We keep getting asked by people who run storage ponds and reservoirs for a way to inspect below the surface without divers or a boat. I'd like us to build a solar raft with a tether winch and a small underwater inspection robot that works beneath it and sends live video by radio. We'd make about five a year, each for one customer, in fresh water outdoors. The robot should work down to 20 m, be back at the raft within two minutes, and hold its nose 45 degrees up or down to look under ledges. The operator has to know where it is. The raft must drive ahead and sideways and turn on the spot.

The winch has to pull 156 N at the drum without putting the raft under. Allow 3 kg of extra kit on the deck and 1 kg on the robot. Pond covers open to 1.6 x 1.4 m for the raft, and the robot must also pass a 650 mm square hatch. A davit lifts the raft by one hook; aim for 45 kg for the pair. Customers have 14.4 V chargers, so the raft runs at 12.8 V. Radio, video and tracking should last 8 hours without sun, with drives and lamps off, and a sunny half day, say four hours, should refill a parked raft. The raft's electronics enclosures need IP67. One button by the edge must stop everything that moves on both vehicles, and so must a lost link.

Keep parts and shop time under £15,000 a set. We have welding, sawing, turning, milling and an assembly bench. Outside we can get castings, mouldings, extrusions, sheet work, all the usual printing, routed plastics, rubber, springs, coatings and circuit boards.

**Design reasoning**

**What pulls the raft under**

The winch sets the flotation. Its 156 N is 16 kg straight down, on top of a raft that I estimate at 38 kg with its winch, and 3 kg of kit. That makes 57 kg. Depth sets the robot's housings: I allow 25 m, or 0.25 MPa.

**Two batteries and a thin tether**

Feeding the robot from the raft would save a battery. But its drives may draw 60 A, and a 1.5 V loss over 50 m of copper, out and back, needs 0.0175 x 50 / 0.025 = 35 mm². So the robot carries its own 14.8 V, 15.6 Ah pack, and a 4 mm tether carries only data and pull.

The raft's electronics take about 2 A. A 12.8 V, 20 Ah battery runs them for 10 hours. It holds 256 Wh; a 170 W module at half its rating refills that in three hours.

**The roof sets the frame**

A glass panel of this power weighs about 10 kg; a flexible one weighs about 3. It measures 1153 x 810 mm and wants a curve to stay stiff and shed water. The frame is therefore 1140 x 810 mm, with two arches of 2070 mm radius that rise 80 mm.

The frame takes about 16.3 m of 20 x 20 x 2 mm 6063 tube, or 6.3 kg. Stainless tube of the same size with a 1 mm wall would weigh 9.8 kg. Rails, posts, diagonals and a laser-cut 3 mm deck are TIG welded, which needs no brackets.

**Balls carry, fenders steady**

Four balls beside the frame could do the whole job. At the limit they need about 14.3 litres each, or 301 mm diameter, and at 810 + 2 x 301 = 1412 mm the raft would pass the opening only turned, with 1400 - 1386 = 14 mm to spare. Instead, four bought 10 litre balls sit in openings of the deck, 177 mm off the centreline, and four 7 litre fenders lie 520 mm out. Together they displace 68 litres. The balls alone would sink under the winch's pull.

The fenders hang on 12 mm 6061 rods. A middle rod takes up to 69 N at 115 mm from the rail: 7.9 N m, or 47 MPa, against some 105 MPa yield beside a weld; its fatigue in waves is still to be worked out.

**Fourteen equal thrusters**

Four thrusters at 45 degrees would steer the raft in every direction, but give only 4 x 35 x 0.71 = 99 N ahead. I use four along the raft and two across: 140 N ahead for the same 44 A. The propellers' axes lie over 100 mm under water.

The robot has four thrusters at 45 degrees and four vertical ones, 120 mm fore and aft of its middle. These give up to 4 x 35 x 0.12 = 16.8 N m in pitch. The robot's own righting moment is about 3 N m.

Each flooded motor gives 0.3 N m at 3000 rpm, or 94 W. A 35 N jet through the 75 mm propeller's ring takes about 58 W, so 35 N is plausible. There is no gearbox or shaft seal; plastic bushes run in water. The foot has four M3 on a 19 mm square, a common pattern for this size.

**A winch that gives way first**

The tether winds in one layer on a 150 mm barrel, so pull and speed stay constant. A 100 mm barrel would need some 315 mm of width for the same 24 m; this one has 240 mm. At a 77 mm radius, 156 N take 12 N m. At 30 rpm the worm motor would give just that, with nothing left for the level wind's friction. Geared to 25 rpm it gives 12 x 30 / 25 = 14.4 N m, and 0.20 m/s. The worm holds the load without a brake. A friction limiter slips at 14 N m, or 182 N, so a snag cannot drag the raft down.

In the air the robot's 14 kg pull 137 N, or 10.6 N m, which is too near the limiter's 14 for a lift. So an M8 knob screw in the right stand locks the drum: turned in, it enters one of four holes in the cheek.

The tether drops straight off the drum, 143 mm from the centreline, and the boxes with the battery stand on the other side. A belt, 40 to 28 teeth, turns a 3 mm pitch screw that moves the carriage 4.29 mm a turn. A robot that swims up leaves the tether slack, and loose turns would cross, so a driven roller on the carriage always draws 10 N off the drum. Switches end the travel both ways.

**Dry rooms at 25 m**

The robot's electronics and battery have separate acrylic tubes, so charging never opens the electronics. At its bored seat the 114 mm tube has 4.5 mm of wall: 0.25 x 114 / (2 x 4.5) = 3.2 MPa, against acrylic's 70. It would buckle at about 2 x 3000 x (6 / 108)³ = 1.0 MPa, four times the load. Pressure pushes each cap in, so two M3 screws only keep it there; two O-rings seal it. The caps are turned 6061, anodised.

Open side panels and decks are routed from 12 mm HDPE, which does not corrode and just floats. Foam under four fairings trims the robot slightly buoyant, and four 250 g ballast bars come off as payload goes on.

**Making five sets a year**

Seventy nozzles a year look like moulding work. But a £5,000 mould over five sets adds £1,000 to each, for one part. So thruster bodies, propellers, cheeks, clamps and tray are printed in PA12 powder, which also allows blades and hollow cones in one piece. Flat parts are laser cut or routed; bars and tubes are sawn and drilled in jigs. Motors, floats, enclosures, module, limiter and slip ring are bought.

**Cables and the stop button**

Thruster cables run tied under the end rails and the deck to glands in the left box. The right box holds battery, charge controller, contactor and isolator. A slip ring takes the data off the drum.

One contact of the stop button drops the contactor, which cuts the raft's thrusters and winch. The robot's drive switch stays closed only while a run message comes, ten times a second. A button that merely asked a computer to end it would fail with that computer, so the other contact cuts the power of the raft's tether modem. On the robot's carrier board a timer outside the processor opens the switch half a second after the last message. A lost radio link or a cut tether does the same.

**Assembly and service**

The welded frame gets its thrusters, then balls on their axles. The winch is built on the bench, lowered in and screwed from below. Tracker, boxes, fenders and roof follow; the module comes off with six screws. To charge the robot, its rear battery cap is drawn back on coiled leads and the pack is unplugged in the open. With the pinch roller thumbed back, the tether's plug passes through the winch's guides.

**Check against the brief**

- Mass, 45 kg: missed. I estimate 52 kg for the pair. Leaving out all 6.3 kg of frame tube would not cure it. Will your customers' davits take 52 kg, plus kit and spreader?
- Depth, 20 m: to be tested under pressure; 24 m of tether pays out, and the housings are sized for 25 m.
- Return in two minutes: to be timed under load. 20 m takes 99 s, but all 24 m of tether take 119 s.
- 156 N at the drum: to be tested. The pull takes 12 N m; the motor is rated 14.4 and the limiter set to 14, which leaves 14 - 12 = 2 N m for the level wind's friction. The limiter slips at 182 N, or 60 kg in all against 68 litres. The robot feels 10 N less, because of the feed roller.
- Raft stays up: 68 litres against 57 kg, met in volume. But the pull acts 143 mm off the centreline and up to 113 mm off midlength: how deep the lowest corner dips must be worked out. The heel, estimated at 2.4 degrees, is to be tested.
- Payload: met. With 3 kg on the deck and the winch at rest, the floats have 27 litres to spare. The ballast bars make way for 1 kg on the robot.
- Openings: met; the raft is 1386 x 1228 mm, the robot 576 mm over its guards and about 520 mm long over its cables.
- Driving all ways, and 45 degrees of pitch: to be tested in water. In pitch, 16.8 N m stand against about 3. The raft has 140 N ahead, 70 N sideways and 4 x 35 x 0.385 = 54 N m to turn; its drag has yet to be calculated.
- Live video and the robot's place: the tether's modem and a 2.4 GHz radio carry the picture, and a tracker rated for 30 m hears the pinger; both to be tested.
- 12.8 V and the 14.4 V charger: met for the raft, whose four LiFePO4 cells fill at 4 x 3.6 = 14.4 V. The robot's 14.8 V pack fills only at 16.8 V, so a charger of its own comes with the set.
- 8 hours: met on rated capacity, with 10 on the raft; the robot's 231 Wh give about 15 at 15 W. Refill in half a day: to be tested with the isolator off; left on, the electronics make it 256 / (85 - 26) = 4.3 hours, a miss.
- IP67: bought enclosures, but drilled for glands, so to be tested. Outside them, winch and feed motors are only IP66 and the slip ring IP65. Do you count these as enclosures? If so, they need IP67 units.
- Stop: to be tested, also with either computer hung. The button cuts the contactor and the raft modem's power by wire, and the robot's timer opens its switch 0.5 s after the last message. The robot's half still depends on a message, not on a wire: its program may restart the timer only when a new one comes. The picture and the robot's depth reading go too.
- Davit: missed as it stands. The sling is rated 200 kg, but its taut legs would press on the module's edges. It needs a spreader; its length, its place on the legs and the headroom under the customers' hooks have to be worked out. The knob screw must be turned in before each lift, or the robot's 14 kg hang on the limiter.
- £15,000: not costed. Printing instead of moulds, stock tube and bought units serve it; quotes and shop hours must be summed before release.

Other trade-offs: current limits keep all thrusters from full power at once. The pinch roller presses with 22 N, so 10 N of feed needs a friction of 0.45 when wet. That grip is unproven: it has to be measured, and a stiffer spring fitted if the roller slips. The tracker's pole must be swung up before the raft is set down.

**Not yet drawn**

The model that follows lacks:
- Spreader: no release without it.
- The robot's 16.8 V charger: to be bought and packed with each set.

design.py (build123d, millimetres) builds the pieces and their assembly, and ends with product, the parts list, where each made piece names the folder of its shop programs. Its other words: bodies: what moves as one, the first standing still; joins: how the copies of a body hold; joints: a tree, each at 0 in the pose drawn; stops: copies that meet at the end of a range; couples: gears, screws, belts and cables; springs: their two ends; cables: drawn only; order: each copy with the way it comes from, and how far; show: about six seconds of the product at work; stands: false if it is held, hung or bolted down; yearly: how many are made in a year; spec: the ratings, loads, sizes and flows of such a product; drives: what moves each axis; tools: tool points with their payload; balances: it walks, flies, swims or balances; unit: two parts of one bought reducer or screw. Part 1 of 5:

FILE: design.py
"""Solar raft with six thrusters and a tether winch, and the eight-thruster inspection robot that hangs on its tether."""
import math
from collections import defaultdict
from functools import cache

from build123d import *


# ---- Raft frame; heights count from the top of the deck
DECK_Z = 1060
FRAME_L, FRAME_W, EAVE, ROOF_R = 1140, 810, 250, 2070
TUBE, TUBE_WALL = 20, 2
POST_X, POST_Y = (FRAME_L - TUBE) / 2, (FRAME_W - TUBE) / 2
INNER_L, INNER_W = FRAME_L - 2 * TUBE, FRAME_W - 2 * TUBE
ROOF_CENTRE = EAVE - math.sqrt(ROOF_R**2 - (FRAME_L / 2) ** 2)
CROWN = ROOF_CENTRE + ROOF_R
POST_TOP = ROOF_CENTRE + math.sqrt(ROOF_R**2 - POST_X**2) - 0.1
POST_SLOPE = math.degrees(math.asin(POST_X / ROOF_R))
CROWN_PLATE = (150, TUBE, 3)
MID_POST = ROOF_CENTRE + math.sqrt((ROOF_R - TUBE) ** 2 - (CROWN_PLATE[0] / 2) ** 2) - CROWN_PLATE[2]
SIDE_BRACE = (INNER_L / 2 - TUBE / 2, 27.5)  # span, slope
END_BRACE = (INNER_W, 15)
BEARER_X, RIB_S = 185, 330
DECK_T, STRIP_Y, SPINE_Y, WINDOW_R = 3, 325, 40, 22
NEAR_WINDOWS = [(-60, 165, -305, -120), (245, 600, -STRIP_Y, -SPINE_Y)]  # x from, to, y from, to; both ends alike
FAR_WINDOWS = [(-60, 125, 48, 105), (-60, 125, 185, 345), (200, 250, SPINE_Y, STRIP_Y), (345, 600, SPINE_Y, STRIP_Y)]
LEG, LEG_T, MID_LEG_T, LEG_TOP, MID_LEG_TOP, LEG_END, FOOT_T = 50, 5, 10, -8, -3, -115, 6  # the propellers' axes lie over 100 under water
DECK_TIES_X, DECK_TIE_Y = (-330, 60, 330), 11.2 - INNER_W / 2
CORNER_THRUSTER_X, SWAY_THRUSTER_X = 620, 600
TRACKER_X, BRACKET_L, BRACKET_PITCH = 380, 38, 16
POLE_TOP, POLE_L, POLE_BOLTS, TRACKER_SIZE, TRACKER_SPIGOT = -13, 245, (10, 30), (36, 70), 24  # the tracker hangs wholly below the white floats
POLE_PLUG_W, POLE_PLUG_L = 25.4 * 5 / 8, sum(POLE_BOLTS)  # 5/8 inch square bar
ARCH_TIES_S = (82, 209)
STOP_PLATE, STOP_AT, STOP_BOX, STOP_PITCH = (110, 100, 4), (-515, 196), (68, 68, 53), 84  # outside the far left corner
AERIAL_S, AERIAL_PITCH, AERIAL_REACH, AERIAL_L = 290, 30, 50, 110  # outside the far arch, more than a quarter wave from all metal

# ---- Solar module and sling
MODULE_L, MODULE_T = 1153, 2
CELL, CELL_T, CELL_PITCH, CELL_ROWS, CELL_COLUMNS, CELL_FIRST = 125, 0.4, 127, 8, 6, -488
MODULE_SCREWS_S = (-545, -45, 545)
JUNCTION_S, JUNCTION_Y, MC4_SEAT = 518, -250, 30
SLING_S, SLING_Y, SLING_TURN = -205, -160, 45
MASTER_LINK, COUPLING_LINK = (100, 58, 13), (54, 32, 8)  # length, width, wire
ROPE_D, FERRULE = 4, (9, 16)

# ---- Floats
BALL_D, BALL_LENGTH, BALL_X, BALL_Y, BALL_Z = 270, 268, 450, 177, -115
AXLE_D, HANGER_W, HANGER_T, HANGER_PITCH = 12, 100, 20, 60
HANGER_Y = 2 * BALL_Y
SLEEVE_D, SLEEVE_WALL, SLEEVE_L = 20, 3.5, BALL_Y - BALL_LENGTH / 2 - HANGER_T / 2 - 0.5
FENDER_L, FENDER_W, FENDER_H, FENDER_END, FENDER_Y = 456, 180, 134, 125, 520
WASHER_T = 1.6
SEAM_W, SEAM_T, LUG_T, LUG_W = 4, 1.6, 2 * WASHER_T, 26
FENDER_X, TAB_EYE, TAB_END, TAB_W = 240, 246, 280, 56  # the fender's middle from its inner eye; the outer eye and the tab's end from the middle
OUTRIGGER_D, OUTRIGGER_L = 12, FENDER_Y - INNER_W / 2 + 12  # the fenders give the raft its stiffness in roll through these rods
OUTRIGGERS_X = [k * (FENDER_X + TAB_EYE) for k in (-1, 0, 1)]
FENDER_Z = -TUBE - OUTRIGGER_D - LUG_T

# ---- Boxes; heights count from a box's underside
BOX_W, BOX_L, BOX_H, LID_H, BOX_WALL, BOX_R = 240, 300, 84, 54, 3, 12
BOX_X, BOX_Y, STANDOFF_D, STANDOFF_H, STANDOFF_PITCH = 140, -212, 36, 45, (170, 250)
LID_SCREW_PITCH, LID_SEAT, GASKET_T, GASKET_GAP = (212, 272), 22, 1, 0.8
BOSS_H, PLATE_T, PLATE_SIZE, PLATE_PITCH = 12, 4, (224, 250), (208, 180)
PLATE_TOP = BOSS_H + PLATE_T
BATTERY_LEDGE, BOARD_LEDGE = 12, 4  # the plates have windows under the battery and the boards
GLAND_X, GLAND_Z = (-88, -54, -20, 14), (62, 36)
GLANDS = {12: (15, 17, 7.4), 16: (18, 21, 9), 20: (24, 27, 12)}  # thread: spanner, height, bore
FRONT, REAR, LEFT, RIGHT = (0, -1, 0), (0, 1, 0), (-1, 0, 0), (1, 0, 0)
REAR_GLANDS = {"left limit": -70, "tether": -42, "feed": -14, "right limit": 14, "tracker": 42}
CONTROL_GLANDS = [  # piece, thread, place on the wall, outward
    *[("Nylon gland M12", 12, (x, -BOX_L / 2, z), FRONT) for z in GLAND_Z for x in GLAND_X[:2]],
    *[("Brass gland M16", 16, (x, -BOX_L / 2, z), FRONT) for z in GLAND_Z for x in GLAND_X[2:]],
    ("Nylon gland M20", 20, (59, -BOX_L / 2, 38), FRONT),
    ("Brass gland M16", 16, (-BOX_W / 2, -20, 55), LEFT),
    ("Nylon gland M12", 12, (-BOX_W / 2, 85, 58), LEFT),
    *[("Nylon gland M12", 12, (x, BOX_L / 2, 55), REAR) for x in REAR_GLANDS.values()],
    ("Box vent", 12, (70, BOX_L / 2, 60), REAR),
]
SOLAR_GLANDS_X, ISOLATOR_AT, INLET_AT = (-50, -20), (68, BOX_L / 2, 52), (18, BOX_L / 2, 40)  # a hand reaches the last two from the raft's right end
ISOLATOR_THREAD, ISOLATOR_L, ISOLATOR_STUDS, INLET_L, INLET_PINS = 32, 14, (8, 10, 16), 14, (3, 5, 6)  # studs and pins: diameter, length, pitch
POWER_GLANDS = [
    ("Brass gland M12", 12, (-86, -BOX_L / 2, 65), FRONT),
    ("Nylon gland M20", 20, (52, -BOX_L / 2, 42), FRONT),
    *[("Nylon gland M12", 12, (x, BOX_L / 2, 60), REAR) for x in SOLAR_GLANDS_X],
    ("Box vent", 12, (-80, BOX_L / 2, 60), REAR),
    ("Isolator", ISOLATOR_THREAD, ISOLATOR_AT, REAR),
    ("Charge inlet", 20, INLET_AT, REAR),
]
BOARD_T, BOARD_R, SPACER_H = 1.6, 3, 6
BOARDS = {  # length, width, hole pitches
    "Carrier board": (96, 64, 88, 56), "Computer": (85, 56, 58, 49), "Tether modem": (60, 44, 52, 36), "Winch driver": (50, 44, 42, 36)}
CONTROL_BOARDS = {"Carrier board": (52, 20), "Computer": (30, 88), "Tether modem": (-50, 92), "Winch driver": (-55, 25)}
CARRIER_PLUGS = {
    **{f"pulse {i + 1}": (9 * i - 31.5, -26) for i in range(8)},
    "computer": (29, 26), "sensor": (14.5, 26), "winch": (0, 26), "encoder": (-14.5, 26), "leak": (-27, 26), "supply": (-42, 12), "coil": (-42, -12),
    "stop": (-10, -14), "lamp": (0, -14), "current": (12, -14), "limits": (30, 17.5), "modem": (22, 26)}
SOCKETS = {"network": (17, 15, 13), "camera": (0, 14, 15), "spare": (-17, 14, 15)}  # y, width and height of the computer's RJ45 and USB sockets
SOCKET_L, PLUG_L = 9, 25
ESC_SIZE, ESC_Y, ESC_X = (24, 45, 8), -85, [-86 + 29 * i for i in range(6)]
BUS_SIZE, BUS_PITCH, BUS_AT, BUS_WAYS, WAY_PITCH = (150, 22, 14), 138, (-5, -35), 10, (11.5, 14)
SENSOR_SIZE, SENSOR_AT, LOGIC_FUSE_SIZE, LOGIC_FUSE_AT, PROBE_SIZE, PROBE_AT = (20, 30, 12), (94, -42), (12, 24, 10), (74, -107), (14, 7, 3), (-100, 60)
BATTERY_SIZE, BATTERY_Y, CUSHION_SIZE, CUSHION_GAP = (167, 181, 77), 15, (110, 110, 3), 2
BATTERY_POSTS, POST_D, POST_H = [(x, 12 - BATTERY_SIZE[1] / 2) for x in (-55, 55)], 12, 6
CHOCK_SIZE, CHOCK_PITCH = (100, 12, 12), 76
CHOCKS_Y = [BATTERY_Y + k * (BATTERY_SIZE[1] + CHOCK_SIZE[1] + 1) / 2 for k in (-1, 1)]
BRIDGE_H = BATTERY_SIZE[2] + CUSHION_GAP
BRIDGE_T, BRIDGE_W, BRIDGE_R, BRIDGE_PITCH = 3, 120, 3, (206, 90)
BRIDGE_IN = BATTERY_SIZE[0] / 2 + BRIDGE_R + 0.5
CHARGER_SIZE, CHARGER_PITCH = (113, 100, 36), (127, 80)
FUSE_AT, EAR_PITCH, CHARGE_FUSE_AT = (-75, -107), 58, (98, -107)
CONTACTOR_AT, CONTACTOR_SIZE, CONTACTOR_PITCH, STUD_PITCH, STUD_H = (2, -107), (52, 36, 42), 64, (30, 20), 8  # beside the heavy cable's gland, so that its cores have room to turn
COIL_TABS = [(x, -CONTACTOR_SIZE[1] / 2 - 3, CONTACTOR_SIZE[2] - 6) for x in (-8, 0)]

# ---- Winch
WINCH_Y, WINCH_Z, STAND_X, STAND_T, STAND_W, STAND_PITCH = 220, 165, 150, 12, 170, 120
TIE_BAR_D, TIE_BAR_Z = 12, 50
STAND_IN, STAND_OUT = STAND_X - STAND_T / 2, STAND_X + STAND_T / 2
BARREL_D, BARREL_WALL, BARREL_L, BARREL_SCREW_X, BARREL_SEAT, CHEEK_D, CHEEK_T = 150, 4, 240, 112, 16, 200, 6
DRUM_SHAFT_D, JOURNAL_D, JOURNAL_L, LEAD_BORE_D, STUB_L = 20, 19.92, 16, 13, 37
MOTOR_SHAFT_D, MOTOR_PCD, MOTOR_PIN, SLIP_RING_PCD, SLIP_ROTOR_D, DRIVE_PIN_X, HUB_FLAT = 12, 50.8, 24, 35, 10, 132, 17
LIMITER_FROM, LIMITER_L, LIMITER_D, LIMITER_HUB, LIMITER_PIN = 23, 52, 44, (24, 14), 7  # from the left stand's outer face
LIMITER_TORQUE = 14
MOUNT_L, MOUNT_R, MOUNT_WALL, MOUNT_FLANGE_T, MOUNT_FLOOR_T = LIMITER_FROM + LIMITER_L - LIMITER_PIN + MOTOR_PIN, 35, 3, 6, 6
MOUNT_SLEEVE_D, BELT_GUARD_W, BELT_GUARD_T, GUARD_BACK_T = 8, 43, 2, 1
ANCHOR_R, ANCHOR_D, ANCHOR_PITCH = 52, 10, 24  # the tether's inner plug on the left cheek
LOCK_AT, LOCK_D, LOCK_L = (68, -52), 8, 35  # the drum lock, on the stand about the drum's axis; screwed home it reaches 5 into the cheek
TETHER_D, TETHER_OUT, TETHER_IN = 4, 24000, 360
COIL_R = (BARREL_D + TETHER_D) / 2
HANG_AT = (110, WINCH_Y - COIL_R)  # the tether drops straight off the drum, near the middle of the raft

# ---- Level wind; the carriage's sizes count from the tether's line and the top of the deck
BELT_PITCH, BELT_W, BELT_TEETH, DRUM_TEETH, SCREW_TEETH = 3, 9, 132, 40, 28  # HTD 3M; the belt goes on 3 slack
BELT_LAND, BELT_BACK, BELT_TOOTH = 0.38, 0.8, [(0.35, 1.15), (0.65, 0.95), (0.88, 0.55), (1.1, 0)]
PULLEY_FROM, PULLEY_HUB_L, PULLEY_FLANGE_T, PULLEY_FACE = 1, 7.5, 1.2, 10.3
DRUM_PULLEY_R, SCREW_PULLEY_R = (teeth * BELT_PITCH / (2 * math.pi) for teeth in (DRUM_TEETH, SCREW_TEETH))
LEAD_D, LEAD_PITCH, LEAD_END_D, LEAD_FLAT, THRUST_T = 10, 3, 6, 2.5, 1  # Tr10 x 3: its ends are turned below its root of 6.5, and the nut passes over them
LEAD_Y, LEAD_Z, LEAD_NUT, LEAD_NUT_PITCH = 35, 26, (16, 20, 32, 4), 24  # the nut's body and flange
BELT_CENTRES = math.hypot(COIL_R - LEAD_Y, WINCH_Z - LEAD_Z)
TENSIONER_D, TENSIONER_W, TENSIONER_SLEEVE, TENSIONER_SPACER = 18, 11, (8, 12), (14, 8)
TENSIONER_S, TENSIONER_SLOT, TENSIONER_SLOT_W = 88, (7, 27), 6  # along the pulleys' line from the drum, and across it
LAY = LEAD_PITCH * DRUM_TEETH / SCREW_TEETH  # one layer; 3.6 turns stay on the drum when all 24 m are out
TRAVERSE = [-length * LAY / (2 * math.pi * COIL_R) for length in (TETHER_OUT, -TETHER_IN)]
CARRIAGE_L, CARRIAGE_Z, EYE_T, FORK_W, ROD_Y, ROD_Z, ROD_PLAY, LIMIT_Y, LIMIT_GAP = 48, (5, 31), 7, 16, -51, 18, 0.1, -27, 1.5
END_STOP_D, END_STOP_R, END_STOP_TURN, OVERRUN = 8, 24, 30, 1  # two bosses round the lead screw meet each stand this far past the travel, short of the switch's face
ROLLER_D, ROLLER_W, ROLLER_Z, ROLLER_X, ROLLER_GROOVE, ROLLER_BORE = 26, 12, 68, 12.9, 1.4, 6
FEED_WALL, FEED_MOTOR, FEED_PITCH, IDLER_L = (-16, -8), (28, 80), 20, 13
YOKE_BACK, YOKE_SHANK, YOKE_L, YOKE_PLAY, YOKE_TAB, GUIDE_WALL = (14, 18), 16, 55, 0.2, 26, 3  # from the pinch roller's axis
PLUG_D, PINCH_OPEN = 14, 14  # the tether's outer plug passes the opened rollers and the fairlead
SPRING_WIRE, SPRING_D, SPRING_COILS, SPRING_FREE, SPRING_FITTED = 1.2, 12, 11, 51, 34  # 22 N on the tether, 40 N when opened
GUIDE_FROM, GUIDE_FLOOR = YOKE_BACK[1] + PINCH_OPEN, YOKE_L + PINCH_OPEN + 1
THROAT, BEND_R, NECK_D, NECK_Z, NECK_SCREW_Z, NECK_SCREW_X = PLUG_D + 2, 40, 30, (-6, 25), 16, 22.2  # the fairlead

# ---- Thruster; z runs with the flow from the nozzle's lip, the foot looks along +y
NOZZLE_R, THROAT_R, NOZZLE_L, HUB_R, NOSE_TIP, TAIL_TIP = 48, 38.5, 44, 20, -46, 67
FOOT_R, FOOT_Z, FOOT_PITCH = 50, 27, 19  # four M3 on a 19 mm square, as on the usual 76 mm thrusters
PAD_R, PAD_W, PAD_END, ARM_SCREW_Z, ARM_SCREW_R = 43, 9, 13, 7, 45.5
BASE_FRONT, BASE_REAR, BEARING_TUBE_END, NOSE_SEAT = -8, 6, 19.5, -6.5
SHAFT_D, SHAFT_PLAY, BUSH_D, BUSH_FLANGE_T, COLLAR_L, SHAFT_FLAT = 4, 0.08, 5.5, 0.75, 5, 1.6
COLLAR_Z = BASE_FRONT - BUSH_FLANGE_T - 0.1 - COLLAR_L
STATOR_Z, STATOR_L, STATOR_BORE, STATOR_BOND, ROTOR_R, ROTOR_END, HUB_END = 7, 12, 10, 0.2, 16.5, 25, 27
FLUX_RING_T = 1.7  # the can's wall, of mild steel, closes the magnets' flux
NOSE_SCREW_R, NOSE_SCREW_Z, PROP_SCREW_R = 13.5, -14, 9.5
PROP_R, PROP_PITCH, BLADES = 37.6, 74, 3
BLADE_ROWS = [(16, 21, 2.4, 18.5), (27, 29, 1.8, 20), (38, 27, 1.2, 21)]  # radius, chord, thickness, z
PORT_R, PORT_Z, PORT_TILT = 11, 4.5, 35

# ---- Underwater robot; x forward, heights from its underside
ROV_TURN = -108
ROV_L, ROV_H, ROV_IN, PANEL_T = 456, 254, 157, 12
ROV_OUT = ROV_IN + PANEL_T
FLOOR_Z, FLOOR_L, SHELF_Z, SHELF_FROM, SHELF_TO = 4, 180, 118, 45, 226
FLOOR_TOP, SHELF_TOP = FLOOR_Z + PANEL_T, SHELF_Z + PANEL_T
JET_WINDOW, JET_WINDOW_Z = (20, 198), (26, 109)  # the jets cross the side panels from x = 40 to 160
SHELF_SCREWS_X, FLOOR_SCREWS_X, FAIRING_SCREWS_X, GUARD_SCREWS_X = (70, 205), (-65, 0, 65), (100, 180), (-181, -40, 40, 181)
FAIRING_SCREW_Z, SINK = SHELF_TOP + 9, 4
VECTOR_AT, LIFT_X, LIFT_Z = (160, 103), 120, 185
GUARD_Z, GUARD_L, GUARD_W, GUARD_R = 190, 380, 119, 53
FAIRING_FROM, FAIRING_W, FAIRING_H, FAIRING_R, FAIRING_WALL, FAIRING_RIM = 78, 94, 122, 77, 2, 11
FAIRING_L = SHELF_TO - FAIRING_FROM
FOAM_W, FOAM_H = 64, {1: 94, -1: 106}  # closed-cell PVC, 100 kg/m3, bow and stern: the wired robot floats level in fresh water, with 0.4 kg to spare
TOP_SIZE, TOP_PITCH = (156, 2 * ROV_OUT + 6, 4), (100, 2 * ROV_IN + PANEL_T)
TOWER_D, TOWER_H, TOWER_FLANGE, TOWER_FLANGE_T, TOWER_PCD, TOWER_BORE = 60, 58, 100, 5, 80, 40
TOWER_VENTS = [(15, 14, 8), (0, 42, 5)]  # angle, height, diameter
TOWER_ROOF, TOWER_EXIT, TOWER_EXIT_Z = 10, 150, 18
PINGER_AT, PINGER_SIZE, PINGER_PITCH, PINGER_FOOT, PINGER_LEAD_Z = (-58, -62), (22, 70), 34, 4, 12  # behind the tower, its head above it
MAIN_TUBE, CELL_TUBE = (114, 6, 300), (90, 6, 240)  # outside, wall, length
CLAMP_X, CLAMP_T, CLAMP_WALL, CLAMP_EAR = 60, 16, 4, 10
MAIN_Z, CELL_Z = SHELF_TOP + MAIN_TUBE[0] / 2 + CLAMP_WALL, FLOOR_TOP + CELL_TUBE[0] / 2 + CLAMP_WALL
CAP_T, SPIGOT_L, SPIGOT_WALL, CAP_SEAT, CAP_SCREW_Z = 10, 26, 9.5, 27, 6
PRY_DEPTH, PRY_SLOTS = 2, {MAIN_TUBE: (90, 270), CELL_TUBE: (210, 330)}  # a screwdriver twisted in these starts the cap
MOUTH, MOUTH_L, LEAD_IN = 0.8, 9, (0.6, 1.6)  # the wider mouth of a bored seat, in which the O-rings pass the screw holes untouched
GROOVES_Z, GROOVE_W, GROOVE_DEPTH, CORD = (12, 18.5), 4, 2.4, 3  # the rings are stretched by 2 to 3% and squeezed by 16%
DOME_R, DOME_WALL, DOME_FLANGE_R, DOME_FLANGE_T, DOME_PCD = 46, 4, 49.5, 5, 107
DOME_LAND_R, DOME_LAND_H, DOME_CORD, DOME_CLAMP_T = 45, 1.5, 2, 11  # the dome sits on the land, and squeezes the O-ring round it by 25%
PENETRATORS = [(r * math.cos(a), r * math.sin(a)) for r, first, count in ((36, math.pi / 2, 11), (16.5, 0, 5)) for a in (first + k * math.tau / count for k in range(count))]
PORTS = {"Main switch": 0, "minus": 5, "plus": 6, "lamps": 11, "Vent plug": 12, "pinger": 13, "tether": 14, "Depth sensor": 15}  # the other eight take the thrusters
TRAY_W, TRAY_T, TRAY_Z, TRAY_FROM, TRAY_TO, TRAY_SCREW_R = 82, 3, -8, -98, 138, 45.8
TRAY_BOARDS = {"Computer": (-52, 180), "Carrier board": (41, 0), "Tether modem": (112, 90)}  # x, turn: the computer's sockets look aft into the open bay
TRAY_ESC = [(x, y) for y in (26, -26) for x in (-60, -8, 44, 96)]
TRAY_BUS_X, TRAY_SWITCH_X, SWITCH_SIZE, TRAY_FUSE_AT, TRAY_POST = 56, -55, (44, 22, 12), (-91, 26), 8
TRAY_PASSES = [(x + 26, math.copysign(36, y)) for x, y in TRAY_ESC]
PACK_SIZE, PAD_D, PAD_BORE, PAD_T, PAD_GAP, PACK_PLUG = (74, 146), 79, 40, 10, 8, (26, 21, 11)  # the pad is drawn free, and squeezed to the gap
CAGE_D, CAGE_BORE, CAGE_GRIP, CAGE_SKIRT, CAGE_RING, PLUG_AT = 77.4, 71, 62, 8, 4, (10, 16)  # the plug's height over the axis, and its distance from the pack
CAGE_L = CELL_TUBE[2] - 2 * SPIGOT_L - PAD_GAP - PACK_SIZE[1]
LAMP_AT, LAMP_PITCH, LAMP_STANDOFF = (214, 75), 24, 24
BALLAST_SIZE, BALLAST_AT, BALLAST_PITCH = (70, 30, 15), (42, 125), 36  # four bars of 250 g: one comes off for each 250 g of payload

BARREL = (BARREL_D, BARREL_WALL, BARREL_L)
SEAT_CUT = {BARREL: 0.8, MAIN_TUBE: 1.5, CELL_TUBE: 1.5}  # how much of a plastic tube's wall is bored away for a true seat
UP, DOWN, SIDES = (0, 0, 1), (0, 0, -1), (-1, 1)
MIN, MAX = (Align.CENTER, Align.CENTER, Align.MIN), (Align.CENTER, Align.CENTER, Align.MAX)


def polar(r, angle):
    return r * math.cos(math.radians(angle)), r * math.sin(math.radians(angle))


def grid(pitch_x, pitch_y, x=0, y=0):
    return [(x + i * pitch_x / 2, y + j * pitch_y / 2) for i in SIDES for j in SIDES]


def pair(pitch, x=0, y=0):
    return [(x + k * pitch / 2, y) for k in SIDES]


def spot(origin, z_dir=UP, x_dir=None):
    return Plane(origin, x_dir=x_dir, z_dir=z_dir).location


def on_roof(s, y=0, lift=0):
    """A place on the roof, s along the arc from the crown; its z is the roof's normal."""
    return Pos(0, y, ROOF_CENTRE) * Rot(0, math.degrees(s / ROOF_R), 0) * Pos(0, 0, ROOF_R + lift)


def turned(*corners):
    """The solid that an outline of (radius, z) corners sweeps about Z."""
    with BuildPart() as part:
        with BuildSketch(Plane.XZ):
            Polygon(*corners, align=None)
        revolve(axis=Axis.Z)
    return part.part


def hole(at, along, d, depth, tap=0, tap_depth=0):
    return {"at": tuple(at), "along": tuple(along), "d": d, "depth": depth, **({"tap": tap, "tap_depth": tap_depth} if tap else {})}


def drilled(holes):
    """What the drills and taps of these holes take away."""
    cuts = []
    for h in holes:
        r = h["d"] / 2
        mouth = [(h["tap"] / 2, -1), (h["tap"] / 2, h["tap_depth"]), (r, h["tap_depth"])] if "tap" in h else [(r, -1)]
        if "countersink" in h:
            mouth = [(h["countersink"] / 2 + 1, -1), (r, h["countersink"] / 2 - r)]
        cuts.append(spot(h["at"], h["along"]) * turned((0, -1), *mouth, (r, h["depth"]), (0, h["depth"] + 0.6 * r)))
    return cuts


def rounded(corners, radius):
    with BuildSketch() as sketch:
        Polygon(*corners, align=None)
        fillet(sketch.vertices(), radius)
    return sketch.sketch


# ---------------------------------------------------------------- frame
def square_tube(length, start=0, end=0, holes=()):
    """Frame tube along X; its ends lean by start and end degrees toward +X as z rises."""
    lean = lambda angle: TUBE / 2 * math.tan(math.radians(angle))
    with BuildPart() as part:
        with BuildSketch(Plane.XZ):
            Polygon((-length / 2 - lean(start), -TUBE / 2), (length / 2 - lean(end), -TUBE / 2), (length / 2 + lean(end), TUBE / 2), (-length / 2 + lean(start), TUBE / 2), align=None)
        extrude(amount=TUBE / 2, both=True)
        Box(2 * length, TUBE - 2 * TUBE_WALL, TUBE - 2 * TUBE_WALL, mode=Mode.SUBTRACT)
        if holes:
            add(drilled(holes), mode=Mode.SUBTRACT)
    return part.part


def brace(span, slope):
    return span / math.cos(math.radians(slope)), slope, slope


def vent(x=0):
    return hole((x, 0, -TUBE / 2), UP, 3, TUBE_WALL + 1)  # lets the air out while the tube is welded shut


def cross_hole(x, width=TUBE):
    return hole((x, width / 2, 0), FRONT, 5.3, width + 1)


TUBES = {  # length, lean of both ends, holes
    "side_rail": (INNER_L, 0, 0, [vent(100)]),
    "cross_tube": (INNER_W, 0, 0, [vent(100)]),
    "corner_post": (POST_TOP + TUBE, 0, POST_SLOPE, []),
    "mid_post": (MID_POST, 0, 0, [vent()]),
    "side_brace": (*brace(*SIDE_BRACE), [vent()]),
    "end_brace": (*brace(*END_BRACE), [vent()]),
    "tracker_pole": (POLE_L, 0, 0, [*[cross_hole(POLE_L / 2 - x) for x in POLE_BOLTS], cross_hole((TRACKER_SPIGOT - POLE_L) / 2)]),
}


def make_side_rail():
    return square_tube(*TUBES["side_rail"])


def make_cross_tube():
    return square_tube(*TUBES["cross_tube"])


def make_corner_post():
    return square_tube(*TUBES["corner_post"])


def make_mid_post():
    return square_tube(*TUBES["mid_post"])


def make_side_brace():
    return square_tube(*TUBES["side_brace"])


def make_end_brace():
    return square_tube(*TUBES["end_brace"])


def make_tracker_pole():
    return square_tube(*TUBES["tracker_pole"])


POLE_PLUG_HOLES = [cross_hole(POLE_PLUG_L / 2 - x, POLE_PLUG_W) for x in POLE_BOLTS]


def make_pole_plug():
    """It fills the pole's head, so that the bolts do not crush the tube."""
    with BuildPart() as part:
        Box(POLE_PLUG_L, POLE_PLUG_W, POLE_PLUG_W)
        add(drilled(POLE_PLUG_HOLES), mode=Mode.SUBTRACT)
    return part.part


def make_crown_plate():
    with BuildPart() as part:
        Box(*CROWN_PLATE)
    return part.part


AERIAL_FOOT = on_roof(AERIAL_S, TUBE / 2, -TUBE / 2)
ARCH_HOLES = [hole(on_roof(s).position, -on_roof(s).z_axis.direction, 3.8, TUBE_WALL + 1) for s in MODULE_SCREWS_S]
ARCH_HOLES += [hole((AERIAL_FOOT * Pos(*p)).position, FRONT, 3.4, TUBE_WALL + 1) for p in pair(AERIAL_PITCH)]


def roof_band(inner, outer, half_angle):
    """A band of the roof's circle, seen from the side."""
    with BuildSketch(Plane.XZ) as band:
        with BuildLine():
            arcs = [CenterArc((0, ROOF_CENTRE), ROOF_R + r, 90 - half_angle, 2 * half_angle) for r in (inner, outer)]
            Line(arcs[0] @ 0, arcs[1] @ 0)
            Line(arcs[0] @ 1, arcs[1] @ 1)
        make_face()
    return band.sketch


def make_arch():
    with BuildPart() as part:
        extrude(roof_band(-TUBE, 0, 17), amount=TUBE / 2, both=True)
        extrude(roof_band(TUBE_WALL - TUBE, -TUBE_WALL, 18), amount=TUBE / 2 - TUBE_WALL, both=True, mode=Mode.SUBTRACT)
        Box(INNER_L, 2 * TUBE, 4 * CROWN, mode=Mode.INTERSECT)
        add(drilled(ARCH_HOLES), mode=Mode.SUBTRACT)
    return part.part


STANDOFFS = [p for side in SIDES for p in grid(*STANDOFF_PITCH, side * BOX_X, BOX_Y)]
HANGERS = [(side * BALL_X, y) for side in SIDES for y in (-HANGER_Y, 0, HANGER_Y)]
HANGER_SCREWS = [(x + k * HANGER_PITCH / 2, y) for x, y in HANGERS for k in SIDES]
STAND_SCREWS = grid(2 * STAND_X, STAND_PITCH, 0, WINCH_Y)
BRACKET_SCREWS = pair(BRACKET_PITCH, TRACKER_X + 4)


def deck_outline():
    with BuildSketch() as deck:
        Rectangle(INNER_L, INNER_W)
        for x0, x1, y0, y1 in NEAR_WINDOWS + FAR_WINDOWS:
            with Locations([(side * (x0 + x1) / 2, (y0 + y1) / 2) for side in SIDES]):
                RectangleRounded(x1 - x0, y1 - y0, WINDOW_R, mode=Mode.SUBTRACT)
        with Locations((HANG_AT[0] + sum(TRAVERSE) / 2, HANG_AT[1])):  # the fairlead runs in this slot
            SlotCenterToCenter(TRAVERSE[1] - TRAVERSE[0] + 6, NECK_D + 6, mode=Mode.SUBTRACT)
        with Locations([(x, DECK_TIE_Y + k * (TUBE / 2 + 0.6)) for x in DECK_TIES_X for k in SIDES]):
            Circle(3, mode=Mode.SUBTRACT)
        with Locations(*STANDOFFS, *HANGER_SCREWS, *STAND_SCREWS):
            Circle(3.3, mode=Mode.SUBTRACT)
        with Locations(BRACKET_SCREWS):
            Circle(2.75, mode=Mode.SUBTRACT)
    return deck.sketch


def flat(outline, thickness, holes=()):
    with BuildPart() as part:
        extrude(outline, amount=thickness, dir=UP)
        if holes:
            add(drilled(holes), mode=Mode.SUBTRACT)
    return part.part


def make_deck():
    return flat(deck_outline(), DECK_T)


def angle_bar(length, holes=()):
    with BuildPart() as part:
        with BuildSketch():
            Polygon((0, 0), (LEG, 0), (LEG, LEG_T), (LEG_T, LEG_T), (LEG_T, LEG), (0, LEG), align=None)
        extrude(amount=length)
        if holes:
            add(drilled(holes), mode=Mode.SUBTRACT)
    return part.part


def make_corner_leg():
    return angle_bar(LEG_TOP - LEG_END)


BRACKET_HOLES = [hole((0, LEG_T + TUBE / 2, x - TRACKER_X + BRACKET_L / 2), RIGHT, 4.2, LEG_T + 4, 5, LEG_T + 2) for x, _ in BRACKET_SCREWS]
BRACKET_HOLES += [hole((drop - POLE_TOP - DECK_T, 0, BRACKET_L / 2), REAR, 5.3, LEG_T + 1) for drop in POLE_BOLTS]


def make_pole_bracket():
    """One leg lies under the deck, and the other hangs down beside the tracker's pole."""
    return angle_bar(BRACKET_L, BRACKET_HOLES)


def make_mid_leg():
    with BuildPart() as part:
        Box(MID_LEG_T, LEG, MID_LEG_TOP - LEG_END, align=MIN)
    return part.part


def foot_outline(heel):
    """Foot plate about the thruster's four screws; it reaches back by heel, under the leg."""
    with BuildSketch() as foot:
        with Locations((-heel / 2, 0)):
            Rectangle(heel, LEG)
        fillet(foot.vertices().group_by(Axis.X)[0], 1)
        Circle(LEG / 2)
    return foot.sketch


CORNER_HEEL, MID_HEEL = CORNER_THRUSTER_X - FRAME_L / 2 - LEG_T + LEG + 2, SWAY_THRUSTER_X - FRAME_L / 2 + 5
FOOT_PLATE_HOLES = [hole((*p, FOOT_T), DOWN, 3.4, FOOT_T + 1) for p in grid(FOOT_PITCH, FOOT_PITCH)]


def make_corner_foot():
    return flat(foot_outline(CORNER_HEEL), FOOT_T, FOOT_PLATE_HOLES)


def make_mid_foot():
    return flat(foot_outline(MID_HEEL), FOOT_T, FOOT_PLATE_HOLES)


def stop_plate_outline():
    with BuildSketch() as plate:
        RectangleRounded(*STOP_PLATE[:2], 5)
    return plate.sketch


def tapped(points, thread, thickness=PLATE_T):
    return [hole((x, y, thickness), DOWN, {3: 2.5, 4: 3.3}[thread], thickness + 4, thread, thickness + 2) for x, y in points]


STOP_PLATE_HOLES = tapped([(0, y) for y, _ in pair(STOP_PITCH)], 4, STOP_PLATE[2])


def make_stop_plate():
    return flat(stop_plate_outline(), STOP_PLATE[2], STOP_PLATE_HOLES)


def make_tracker():
    """Its square spigot stands on z = 0 and keeps its heading in the pole."""
    (d, length), side = TRACKER_SIZE, TUBE - 2 * TUBE_WALL - 0.4
    with BuildPart() as part:
        Cylinder(d / 2, length, align=MAX)
        fillet(part.edges().group_by(Axis.Z)[0], 12)
        with BuildSketch():
            RectangleRounded(side, side, 2)
        extrude(amount=TRACKER_SPIGOT)
        chamfer(part.edges().group_by(Axis.Z)[-1], 1)
        with Locations(spot((0, 0, TRACKER_SPIGOT / 2), REAR)):
            Cylinder(2.65, TUBE, mode=Mode.SUBTRACT)
    return part.part


# ---------------------------------------------------------------- roof
def make_module_laminate():
    with BuildPart() as part:
        extrude(roof_band(0, MODULE_T, math.degrees(MODULE_L / 2 / ROOF_R)), amount=FRAME_W / 2, both=True)
        with Locations([on_roof(s, side * POST_Y) for s in MODULE_SCREWS_S for side in SIDES]):
            Cylinder(2.75, 10, mode=Mode.SUBTRACT)
        with Locations([on_roof(s, -POST_Y) for s in ARCH_TIES_S]):  # it lifts a little over the arch's ties
            Box(6, 2 * TUBE + 4, 2.6, mode=Mode.SUBTRACT)
    return part.part


def make_solar_cell():
    """One cell, as it lies at the crown."""
    with BuildPart() as part:
        with BuildSketch(Plane.XY.offset(CROWN - 5)) as wafer:
            Rectangle(CELL, CELL)
            chamfer(wafer.vertices(), 9)
        extrude(amount=10)
        extrude(roof_band(MODULE_T, MODULE_T + CELL_T, 3), amount=CELL, both=True, mode=Mode.INTERSECT)
    return part.part


def make_junction_block():
    with BuildPart() as part:
        with BuildSketch():
            RectangleRounded(62, 36, 4)
            with Locations((-22, 0)):
                RectangleRounded(24, 50, 5)
        extrude(amount=17)
        chamfer(part.faces().sort_by(Axis.Z)[-1].edges(), 2)
        with BuildSketch(Plane.XY.offset(17)):  # the cover's two sunk panels
            with Locations((10, 0)):
                RectangleRounded(30, 24, 2)
            with Locations((-22, 0)):
                RectangleRounded(14, 38, 2)
        extrude(amount=-1, mode=Mode.SUBTRACT)
        with Locations([(-22, k * 25, 8) for k in SIDES]):  # the windows of its catches
            Box(10, 4, 6, mode=Mode.SUBTRACT)
        with Locations([spot((31, y, 9), (1, 0, 0)) for y in (-9, 9)]):
            Cylinder(6, 10, align=MIN)
            Cylinder(2.7, 10, align=MIN, mode=Mode.SUBTRACT)
    return part.part


def make_mc4_coupling():
    with BuildPart() as part:
        half = [(0, MC4_SEAT), (2.5, MC4_SEAT), (2.5, 48), (6.5, 48), (8.5, 45), (8.5, 30), (6.5, 29), (6.5, 24), (9, 22), (9, 5), (7, 4)]
        add(turned(*half, *[(r, -z) for r, z in reversed(half)]))
        with Locations((9, 0, 0), (-9, 0, 0)):
            Box(3, 5, 28)
        with Locations([(0, 0, k * 38) for k in SIDES]):  # the cap nuts' grips
            with PolarLocations(8.8, 8):
                Box(2, 2.4, 12, mode=Mode.SUBTRACT)
        with Locations((0, 9, 13), (0, -9, 13)):  # the catches' windows
            Box(6, 4, 9, mode=Mode.SUBTRACT)
    return part.part


def chain_link(length, width, wire):
    with BuildPart() as part:
        r, straight = (width - wire) / 2, length - width
        with BuildSketch(Plane.YZ.offset(-straight / 2)):
            with Locations((r, 0), (-r, 0)):
                Circle(wire / 2)
        extrude(amount=straight)
        for side in SIDES:
            with BuildSketch(Plane.YZ.offset(side * straight / 2)):
                with Locations((-side * r, 0)):
                    Circle(wire / 2)
            revolve(axis=Axis((side * straight / 2, 0, 0), UP), revolution_arc=180)
    return part.part


def make_master_link():
    return chain_link(*MASTER_LINK)


def make_coupling_link():
    return chain_link(*COUPLING_LINK)


def make_rope_ferrule():
    (d, length), r = FERRULE, ROPE_D / 2
    return turned((r, 0), (d / 2 - 1, 0), (d / 2, 2), (d / 2, length - 2), (d / 2 - 1, length), (r, length))


def make_aerial():
    """Its foot lies on y = 0; an arm holds the dipole out from the frame."""
    knee = Vector(0, AERIAL_REACH, -25)
    with BuildPart() as part:
        with BuildSketch(Plane.XZ):
            SlotCenterToCenter(AERIAL_PITCH, 16)
            with Locations(pair(AERIAL_PITCH)):
                Circle(2.25, mode=Mode.SUBTRACT)
        extrude(amount=-4)
        with Locations(spot((0, 3, 0), knee - Vector(0, 3, 0))):
            Cylinder(5.5, (knee - Vector(0, 3, 0)).length, align=MIN)
        with Locations(knee):
            Sphere(8)
        add(Pos(knee) * turned((0, 0), (5, 0), (4, 3 - AERIAL_L), (2, -AERIAL_L), (0, -AERIAL_L)))
    return part.part


def make_cable_tie():
    """Drawn round a rail and the cables under it."""
    with BuildPart() as part:
        with BuildSketch():
            with Locations((0, -3.5)):
                RectangleRounded(TUBE + 2.4, TUBE + 9.4, 1.2)
                Rectangle(TUBE, TUBE + 7, mode=Mode.SUBTRACT)
            with Locations((TUBE / 2 - 3, -TUBE / 2 - 10)):
                Rectangle(6, 5)
        extrude(amount=2.4, both=True)
    return part.part


# ---------------------------------------------------------------- floats
def make_ball_float():
    with BuildPart() as part:
        Sphere(BALL_D / 2)
        Sphere(BALL_D / 2 - 4, mode=Mode.SUBTRACT)
        Cylinder(AXLE_D / 2 + 12, BALL_LENGTH - 5)
        Cylinder(BALL_D, BALL_LENGTH, mode=Mode.INTERSECT)
        Cylinder(AXLE_D / 2 + 0.5, BALL_D, mode=Mode.SUBTRACT)
    return part.part


HANGER_DROP = -DECK_T - BALL_Z
HANGER_HOLES = [hole((k * HANGER_PITCH / 2, HANGER_DROP, HANGER_T / 2), FRONT, 5, 27, 6, 22) for k in SIDES]


def hanger_outline():
    with BuildSketch() as hanger:
        add(rounded([(-20, -22), (20, -22), (HANGER_W / 2, HANGER_DROP - 45), (HANGER_W / 2, HANGER_DROP), (-HANGER_W / 2, HANGER_DROP), (-HANGER_W / 2, HANGER_DROP - 45)], 5))
        Circle(AXLE_D / 2 + 0.25, mode=Mode.SUBTRACT)
        add(rounded([(-12, 18), (12, 18), (25, 54), (-25, 54)], 6), mode=Mode.SUBTRACT)
    return hanger.sketch


def make_float_hanger():
    return flat(hanger_outline(), HANGER_T, HANGER_HOLES)


def bar_holes(length, depth=20):
    return [hole((0, 0, k * length / 2), (0, 0, -k), 5, depth + 4, 6, depth) for k in SIDES]


def round_bar(d, length, bore=0, holes=()):
    with BuildPart() as part:
        Cylinder(d / 2, length)
        if bore:
            Cylinder(bore / 2, length, mode=Mode.SUBTRACT)
        if holes:
            add(drilled(holes), mode=Mode.SUBTRACT)
    return part.part


AXLE_L = 2 * HANGER_Y + HANGER_T


def make_float_axle():
    return round_bar(AXLE_D, AXLE_L, holes=bar_holes(AXLE_L))


def make_axle_sleeve():
    return round_bar(SLEEVE_D, SLEEVE_L, SLEEVE_D - 2 * SLEEVE_WALL)


def bag_outline(length, width):
    """Half of a fender as it lies flat, along X."""
    x, r = length / 2, width / 2
    with BuildSketch() as half:
        with BuildLine():
            for side in SIDES:
                Bezier((side * (x - FENDER_END), r), (side * (x - 50), r), (side * (x - 12), 0.55 * r), (side * x, 0.16 * r))
            Line((FENDER_END - x, r), (x - FENDER_END, r))
            Polyline((x, 0.16 * r), (x, 0), (-x, 0), (-x, 0.16 * r))
        make_face()
    return half.sketch


def pillow(length, width, height):
    """The bag blown up: round, and flatter than wide."""
    with BuildPart() as part:
        revolve(bag_outline(length, width), axis=Axis.X)
        scale(by=(1, 1, height / width))
    return part.part


def make_fender():
    """Its inner eye lies just above the seam, so that two fenders, one turned over, share a screw."""
    with BuildPart() as part:
        add(pillow(FENDER_L, FENDER_W, FENDER_H))
        with BuildSketch():  # the welded seam
            add(bag_outline(FENDER_L - 4, FENDER_W + 2 * SEAM_W))
            mirror(about=Plane.XZ)
        extrude(amount=SEAM_T / 2, both=True)
        with BuildSketch():
            with Locations((10.5 - FENDER_X, 0)):
                RectangleRounded(44, LUG_W, 10)
            with Locations((-FENDER_X, 0)):
                Circle(3.3, mode=Mode.SUBTRACT)
        extrude(amount=LUG_T)
        add(pillow(FENDER_L - 50, FENDER_W - 5, FENDER_H - 5), mode=Mode.SUBTRACT)
    return part.part


def make_fender_tab():
    """The webbing round the fender's outer tip, with one eyelet for the screw, one for a safety cord and a spare one."""
    root = FENDER_L / 2 - 30
    with BuildPart() as part:
        with BuildSketch():
            add(rounded([(root, -TAB_W - 8), (TAB_EYE - 8, -TAB_W), (TAB_END, -9), (TAB_END, 9), (TAB_EYE - 8, TAB_W / 2), (root + 14, TAB_W / 2)], 6))
            for length, width in ((FENDER_L, FENDER_W), (FENDER_L - 4, FENDER_W + 2 * SEAM_W)):
                add([bag_outline(length, width), mirror(bag_outline(length, width), Plane.XZ, mode=Mode.PRIVATE)], mode=Mode.SUBTRACT)
            with Locations((TAB_EYE, 0), (TAB_END - 10, 0), (root + 20, 8 - TAB_W)):
                Circle(3.3, mode=Mode.SUBTRACT)
        extrude(amount=LUG_T / 2, both=True)
    return part.part


OUTRIGGER_HOLES = [hole((0, -OUTRIGGER_D / 2, FENDER_Y - INNER_W / 2 - OUTRIGGER_L / 2), REAR, 5, OUTRIGGER_D + 5, 6, OUTRIGGER_D + 2)]


def make_outrigger():
    return round_bar(OUTRIGGER_D, OUTRIGGER_L, holes=OUTRIGGER_HOLES)


# ---------------------------------------------------------------- boxes
def make_standoff():
    r = STANDOFF_D / 2
    return turned((3.3, 0), (r - 1, 0), (r, 1), (r, STANDOFF_H - 1), (r - 1, STANDOFF_H), (3.3, STANDOFF_H))


def box_room():
    """The room inside a box, between the four corner pillars."""
    with BuildSketch() as room:
        RectangleRounded(BOX_W - 2 * BOX_WALL, BOX_L - 2 * BOX_WALL, BOX_R - BOX_WALL)
        with Locations(grid(LID_SCREW_PITCH[0] + 14, LID_SCREW_PITCH[1] + 14)):
            RectangleRounded(30, 30, 8, mode=Mode.SUBTRACT)
    return room.sketch

def box_base(ports):
    with BuildPart() as part:
        with BuildSketch():
            RectangleRounded(BOX_W, BOX_L, BOX_R)
        extrude(amount=BOX_H)
        fillet(part.faces().sort_by(Axis.Z)[0].edges(), 2)
        extrude(Pos(0, 0, BOX_WALL) * box_room(), amount=BOX_H, dir=UP, mode=Mode.SUBTRACT)
        with Locations(grid(*STANDOFF_PITCH) + grid(*PLATE_PITCH)):  # bosses with blind brass inserts, so that no screw pierces the floor
            Cylinder(7, BOSS_H, align=MIN)
        with Locations(grid(*STANDOFF_PITCH)):
            Cylinder(3, BOSS_H - 2, align=MIN, mode=Mode.SUBTRACT)
        with Locations([(x, y, BOSS_H) for x, y in grid(*PLATE_PITCH)]):
            Cylinder(2, 9, align=MAX, mode=Mode.SUBTRACT)
        with Locations([(x, y, BOX_H) for x, y in grid(*LID_SCREW_PITCH)]):
            Cylinder(2, 12, align=MAX, mode=Mode.SUBTRACT)
        for d, at, out in ports:
            with Locations(spot(at, out)):
                Cylinder(d / 2, 2 * BOX_WALL + 1, mode=Mode.SUBTRACT)
    return part.part


def make_control_box():
    return box_base([(d + 0.3, at, out) for _, d, at, out in CONTROL_GLANDS])


def make_power_box():
    return box_base([(d + 0.3, at, out) for _, d, at, out in POWER_GLANDS])


def make_lid_gasket():
    with BuildPart() as part:
        with BuildSketch():
            RectangleRounded(BOX_W - 1, BOX_L - 1, BOX_R)
            add(box_room(), mode=Mode.SUBTRACT)
            with Locations(grid(*LID_SCREW_PITCH)):
                Circle(2.25, mode=Mode.SUBTRACT)
        extrude(amount=GASKET_T)
    return part.part


def make_box_lid():
    with BuildPart() as part:
        with BuildSketch():
            RectangleRounded(BOX_W + 2, BOX_L + 2, BOX_R + 1)
        extrude(amount=LID_SEAT)
        with BuildSketch(Plane.XY.offset(LID_SEAT)):  # the crown stands back from the corner screws
            RectangleRounded(BOX_W, BOX_L, BOX_R)
            with Locations(grid(LID_SCREW_PITCH[0] + 18, LID_SCREW_PITCH[1] + 18)):
                RectangleRounded(29, 29, 6, mode=Mode.SUBTRACT)
        extrude(amount=LID_H - LID_SEAT)
        chamfer(part.faces().sort_by(Axis.Z)[-1].edges(), 1.5)
        extrude(box_room(), amount=LID_H - BOX_WALL, dir=UP, mode=Mode.SUBTRACT)
        with Locations(grid(*LID_SCREW_PITCH)):
            Cylinder(2.25, LID_SEAT, align=MIN, mode=Mode.SUBTRACT)
    return part.part


def gland(thread):
    """Metric gland x 1.5, its hexagon on z = 0 and its cable along +z."""
    spanner, height, bore = GLANDS[thread]
    r = spanner / 2
    with BuildPart() as part:
        add(turned((0, -8), (thread / 2 - 0.7, -8), (thread / 2, -7.3), (thread / 2, 0), (r - 1, 0), (r - 1, 0.7 * height), (r - 1.8, 0.9 * height), (bore / 2 + 1, height), (0, height)))
        for z, h in ((0, 4), (6, 0.35 * height)):
            with BuildSketch(Plane.XY.offset(z)):
                RegularPolygon(r, 6, major_radius=False)
            extrude(amount=h)
        Cylinder(bore / 2, 3 * height, mode=Mode.SUBTRACT)
    return part.part


def make_box_vent():
    with BuildPart() as part:
        add(turned((2.5, -8), (5.3, -8), (6, -7.3), (6, 0), (7.5, 0), (7.5, 6), (6, 7.5), (0, 7.5), (0, 4), (2.5, 4)))
        with BuildSketch():
            RegularPolygon(8, 6, major_radius=False)
        extrude(amount=2.5)
        Cylinder(2.5, 8, mode=Mode.SUBTRACT)
    return part.part


KNOB_SPINDLE = [(0, 12), (7, 12), (7, 16), (4, 16), (4, 22)]  # its collar keeps the knob in the switch


def make_isolator():
    """Its flange lies on z = 0, and its two studs look into the box."""
    r, (stud, stud_l, pitch) = ISOLATOR_THREAD / 2, ISOLATOR_STUDS
    with BuildPart() as part:
        add(turned((0, -ISOLATOR_L), (r - 0.7, -ISOLATOR_L), (r, 0.7 - ISOLATOR_L), (r, 0), (23, 0), (23, 20), (21, 22), (0, 22)))
        with Locations([(0, y, -ISOLATOR_L) for y, _ in pair(pitch)]):
            Cylinder(stud / 2, stud_l, align=MAX)
        add(turned(*KNOB_SPINDLE, (0, 22)), mode=Mode.SUBTRACT)
    return part.part


def make_isolator_knob():
    with BuildPart() as part:
        add(turned(*KNOB_SPINDLE, (19, 22), (19, 26), (17, 28), (0, 28)))
        with BuildSketch(Plane.XY.offset(28)):
            SlotOverall(34, 10)
        extrude(amount=14)
        fillet(part.edges().group_by(Axis.Z)[-1], 2)
    return part.part


def make_charge_inlet():
    """Its flange lies on z = 0; the charger's plug screws on in place of the cap."""
    pin, pin_l, pitch = INLET_PINS
    with BuildPart() as part:
        add(turned((0, -INLET_L), (9.3, -INLET_L), (10, 0.7 - INLET_L), (10, 0), (13, 0), (13, 4), (10, 4), (10, 13), (7.5, 13), (7.5, 5), (0, 5)))
        with Locations([(x, y, -INLET_L) for x, y in pair(pitch)]):
            Cylinder(pin / 2, pin_l, align=MAX)
    return part.part


def make_inlet_cap():
    with BuildPart() as part:
        add(turned((10, 4), (13, 4), (13, 16), (12, 17), (0, 17), (0, 14), (10, 14)))
        with PolarLocations(13.5, 12):
            Cylinder(1.2, 18, align=MIN, mode=Mode.SUBTRACT)
    return part.part


def hexagon_nut(spanner, height, thread):
    with BuildPart() as part:
        with BuildSketch():
            RegularPolygon(spanner / 2, 6, major_radius=False)
            Circle(thread / 2, mode=Mode.SUBTRACT)
        extrude(amount=height)
    return part.part


def lock_nut(spanner, height, thread, top):
    with BuildPart() as part:
        add(hexagon_nut(spanner, height, thread))
        add(turned((0, 0), (spanner / 2, 0), (0.58 * spanner, 0.6), (0.58 * spanner, height - 0.6), (spanner / 2, height), (0, height)), mode=Mode.INTERSECT)
        add(turned((thread / 2, height), (0.47 * spanner, height), (0.4 * spanner, top), (thread / 2, top)))
    return part.part


def sealing_washer(outside, bore):
    """Drawn free; it is squeezed to the gasket's gap."""
    return ring(outside, bore, (GASKET_GAP - GASKET_T) / 2, (GASKET_GAP + GASKET_T) / 2)


def make_stop_box():
    """Its back lies on z = 0, and its gland looks along +x."""
    with BuildPart() as part:
        with BuildSketch():
            RectangleRounded(*STOP_BOX[:2], 5)
        extrude(amount=STOP_BOX[2])
        fillet(part.edges().group_by(Axis.Z)[-1], 2)
        with BuildSketch():
            SlotCenterToCenter(STOP_PITCH, 14, rotation=90)
            with Locations([(0, y) for y, _ in pair(STOP_PITCH)]):
                Circle(2.25, mode=Mode.SUBTRACT)
        extrude(amount=3)
        with Locations((0, 0, STOP_BOX[2])):
            Cylinder(14.75, 11, align=MIN)
        with Locations(spot((STOP_BOX[0] / 2, 0, 14), (1, 0, 0))):
            Cylinder(7.5, 17, align=MIN)
            Cylinder(2.7, 17, align=MIN, mode=Mode.SUBTRACT)
    return part.part


def make_stop_button():
    return turned((0, 11), (9, 11), (9, 20), (20, 20), (20, 32), (14, 39), (0, 39))


def board_holes(name, x=0, y=0):
    return grid(*BOARDS[name][2:], x, y)


def board_outline(name):
    with BuildSketch() as board:
        RectangleRounded(*BOARDS[name][:2], BOARD_R)
        with Locations(board_holes(name)):
            Circle(1.6, mode=Mode.SUBTRACT)
    return board.sketch


def module(name, parts):
    """A bought circuit board with its larger parts: x, y, length, width, height."""
    with BuildPart() as part:
        extrude(board_outline(name), amount=BOARD_T, dir=UP)
        for x, y, length, width, height in parts:
            with Locations((x, y, BOARD_T)):
                Box(length, width, height, align=MIN)
    return part.part


def make_carrier_board():
    return flat(board_outline("Carrier board"), BOARD_T)


def make_computer():
    edge = BOARDS["Computer"][0] / 2
    with BuildPart() as part:
        add(module("Computer", [(-5, -2, 24, 24, 9), (0, 23, 48, 5, 8), (-12, -24, 9, 7, 3), *[(edge - SOCKET_L / 2, y, SOCKET_L, width, height) for y, width, height in SOCKETS.values()]]))
        for y, width, height in SOCKETS.values():
            with Locations((edge, y, BOARD_T + height / 2)):
                Box(2 * SOCKET_L - 3, width - 2.5, height - 4, mode=Mode.SUBTRACT)
    return part.part


def make_tether_modem():
    return module("Tether modem", [(0, 0, 18, 18, 3), (22, 0, 7, 13, 8), (-24, 0, 9, 20, 10)])


def make_winch_driver():
    return module("Winch driver", [(0, 0, 26, 24, 16), (20, 0, 9, 22, 11), (-20, 0, 6, 20, 9)])


def make_speed_controller():
    with BuildPart() as part:
        Box(*ESC_SIZE, align=MIN)
        fillet(part.faces().sort_by(Axis.Z)[-1].edges(), 2)
    return part.part


def eared(size, holes, bore=4.5, ear=3):
    """A bought unit on a foot plate with screw holes."""
    with BuildPart() as part:
        with BuildSketch():
            RectangleRounded(max(x for x, _ in holes) * 2 + 11, size[1], 3)
            with Locations(holes):
                Circle(bore / 2, mode=Mode.SUBTRACT)
        extrude(amount=ear)
        with BuildSketch():
            RectangleRounded(size[0], size[1], 3)
        extrude(amount=size[2])
    return part.part


def terminal(way, pole):
    """On the bus bar: way 0 is the feed, and each of the others has its fuse; pole -1 is plus."""
    return (way - BUS_WAYS / 2) * WAY_PITCH[0], pole * WAY_PITCH[1] / 2, BUS_SIZE[2] + 2


def make_bus_bar():
    with BuildPart() as part:
        add(eared((BUS_PITCH - 12, *BUS_SIZE[1:]), pair(BUS_PITCH)))
        for way in range(BUS_WAYS + 1):
            with Locations([terminal(way, pole) for pole in SIDES]):
                Cylinder(3 if way else 3.8, 2, align=MAX)
        with Locations([terminal(way + 1, 0) for way in range(BUS_WAYS)]):  # the blade fuses
            Box(10.9, 3.6, 6)
    return part.part


def studded(size, studs):
    """A small bought unit that is taped down, with its terminals on top."""
    with BuildPart() as part:
        with BuildSketch():
            RectangleRounded(*size[:2], 2)
        extrude(amount=size[2])
        with Locations([(0, y, size[2]) for y, _ in pair(size[1] / 2)]):
            Cylinder(studs / 2, 2, align=MIN)
    return part.part


def make_current_sensor():
    return studded(SENSOR_SIZE, 8)


def make_logic_fuse():
    return studded(LOGIC_FUSE_SIZE, 4)


def make_leak_probe():
    with BuildPart() as part:
        Box(*PROBE_SIZE, align=MIN)
    return part.part


def make_drive_switch():
    with BuildPart() as part:
        add(eared(SWITCH_SIZE, pair(EAR_PITCH)))
        with Locations([(x, y, SWITCH_SIZE[2]) for x, y in pair(24)]):
            Cylinder(4, 3, align=MIN)
    return part.part


def make_battery():
    with BuildPart() as part:
        Box(*BATTERY_SIZE, align=MIN)
        fillet(part.edges().filter_by(Axis.Z), 4)
        with Locations([(x, y, BATTERY_SIZE[2]) for x, y in BATTERY_POSTS]):
            Cylinder(POST_D / 2, POST_H, align=MIN)
    return part.part


def make_terminal_boot():
    r = POST_D / 2
    return turned((r - 0.1, 0), (r + 3, 0), (r + 3, POST_H + 4), (r + 1, POST_H + 10), (r - 0.5, POST_H + 10), (r - 0.1, POST_H))


CHOCK_HOLES = [hole((x, y, CHOCK_SIZE[2] / 2), DOWN, 4.5, CHOCK_SIZE[2] + 1) for x, y in pair(CHOCK_PITCH)]


def make_battery_chock():
    with BuildPart() as part:
        Box(*CHOCK_SIZE)
        add(drilled(CHOCK_HOLES), mode=Mode.SUBTRACT)
    return part.part


def make_charge_controller():
    with BuildPart() as part:
        add(eared(CHARGER_SIZE, grid(*CHARGER_PITCH), 3.4))
        with Locations((0, 0, CHARGER_SIZE[2])):
            with GridLocations(12, 1, 8, 1):
                Box(5, 70, 4, align=MAX, mode=Mode.SUBTRACT)
    return part.part


def stud(side, pole):
    """On the contactor: side -1 is the battery's and 1 the drives'; pole -1 is plus."""
    return side * STUD_PITCH[0] / 2, pole * STUD_PITCH[1] / 2, CONTACTOR_SIZE[2] + STUD_H


def make_contactor():
    with BuildPart() as part:
        add(eared(CONTACTOR_SIZE, pair(CONTACTOR_PITCH)))
        with Locations([stud(side, pole) for side in SIDES for pole in SIDES]):
            Cylinder(4, STUD_H, align=MAX)
        with Locations((0, 0, CONTACTOR_SIZE[2])):  # a wall between the poles
            Box(CONTACTOR_SIZE[0] - 4, 2, STUD_H + 2, align=MIN)
        with Locations(COIL_TABS):
            Box(0.8, 7, 6, align=MAX)
    return part.part


def make_fuse_holder():
    with BuildPart() as part:
        add(eared((46, 24, 20), pair(EAR_PITCH)))
        with Locations([(x, 0, 20) for x in (-15, 15)]):
            Cylinder(3.5, 6, align=MIN)
    return part.part


CONTROL_PLATE_HOLES = tapped([p for name, at in CONTROL_BOARDS.items() for p in board_holes(name, *at)], 3) + tapped(pair(BUS_PITCH, *BUS_AT), 4)
CHOCK_SCREWS = [p for y in CHOCKS_Y for p in pair(CHOCK_PITCH, 0, y)]
POWER_PLATE_HOLES = tapped(grid(*BRIDGE_PITCH, 0, BATTERY_Y) + pair(CONTACTOR_PITCH, *CONTACTOR_AT) + pair(EAR_PITCH, *FUSE_AT) + CHOCK_SCREWS, 4)


CONTROL_WINDOWS = [(*at, BOARDS[name][2] - 2 * BOARD_LEDGE, BOARDS[name][3] - 2 * BOARD_LEDGE) for name, at in CONTROL_BOARDS.items()]
POWER_WINDOWS = [(0, BATTERY_Y, BATTERY_SIZE[0] - 2 * BATTERY_LEDGE, BATTERY_SIZE[1] - 2 * BATTERY_LEDGE)]
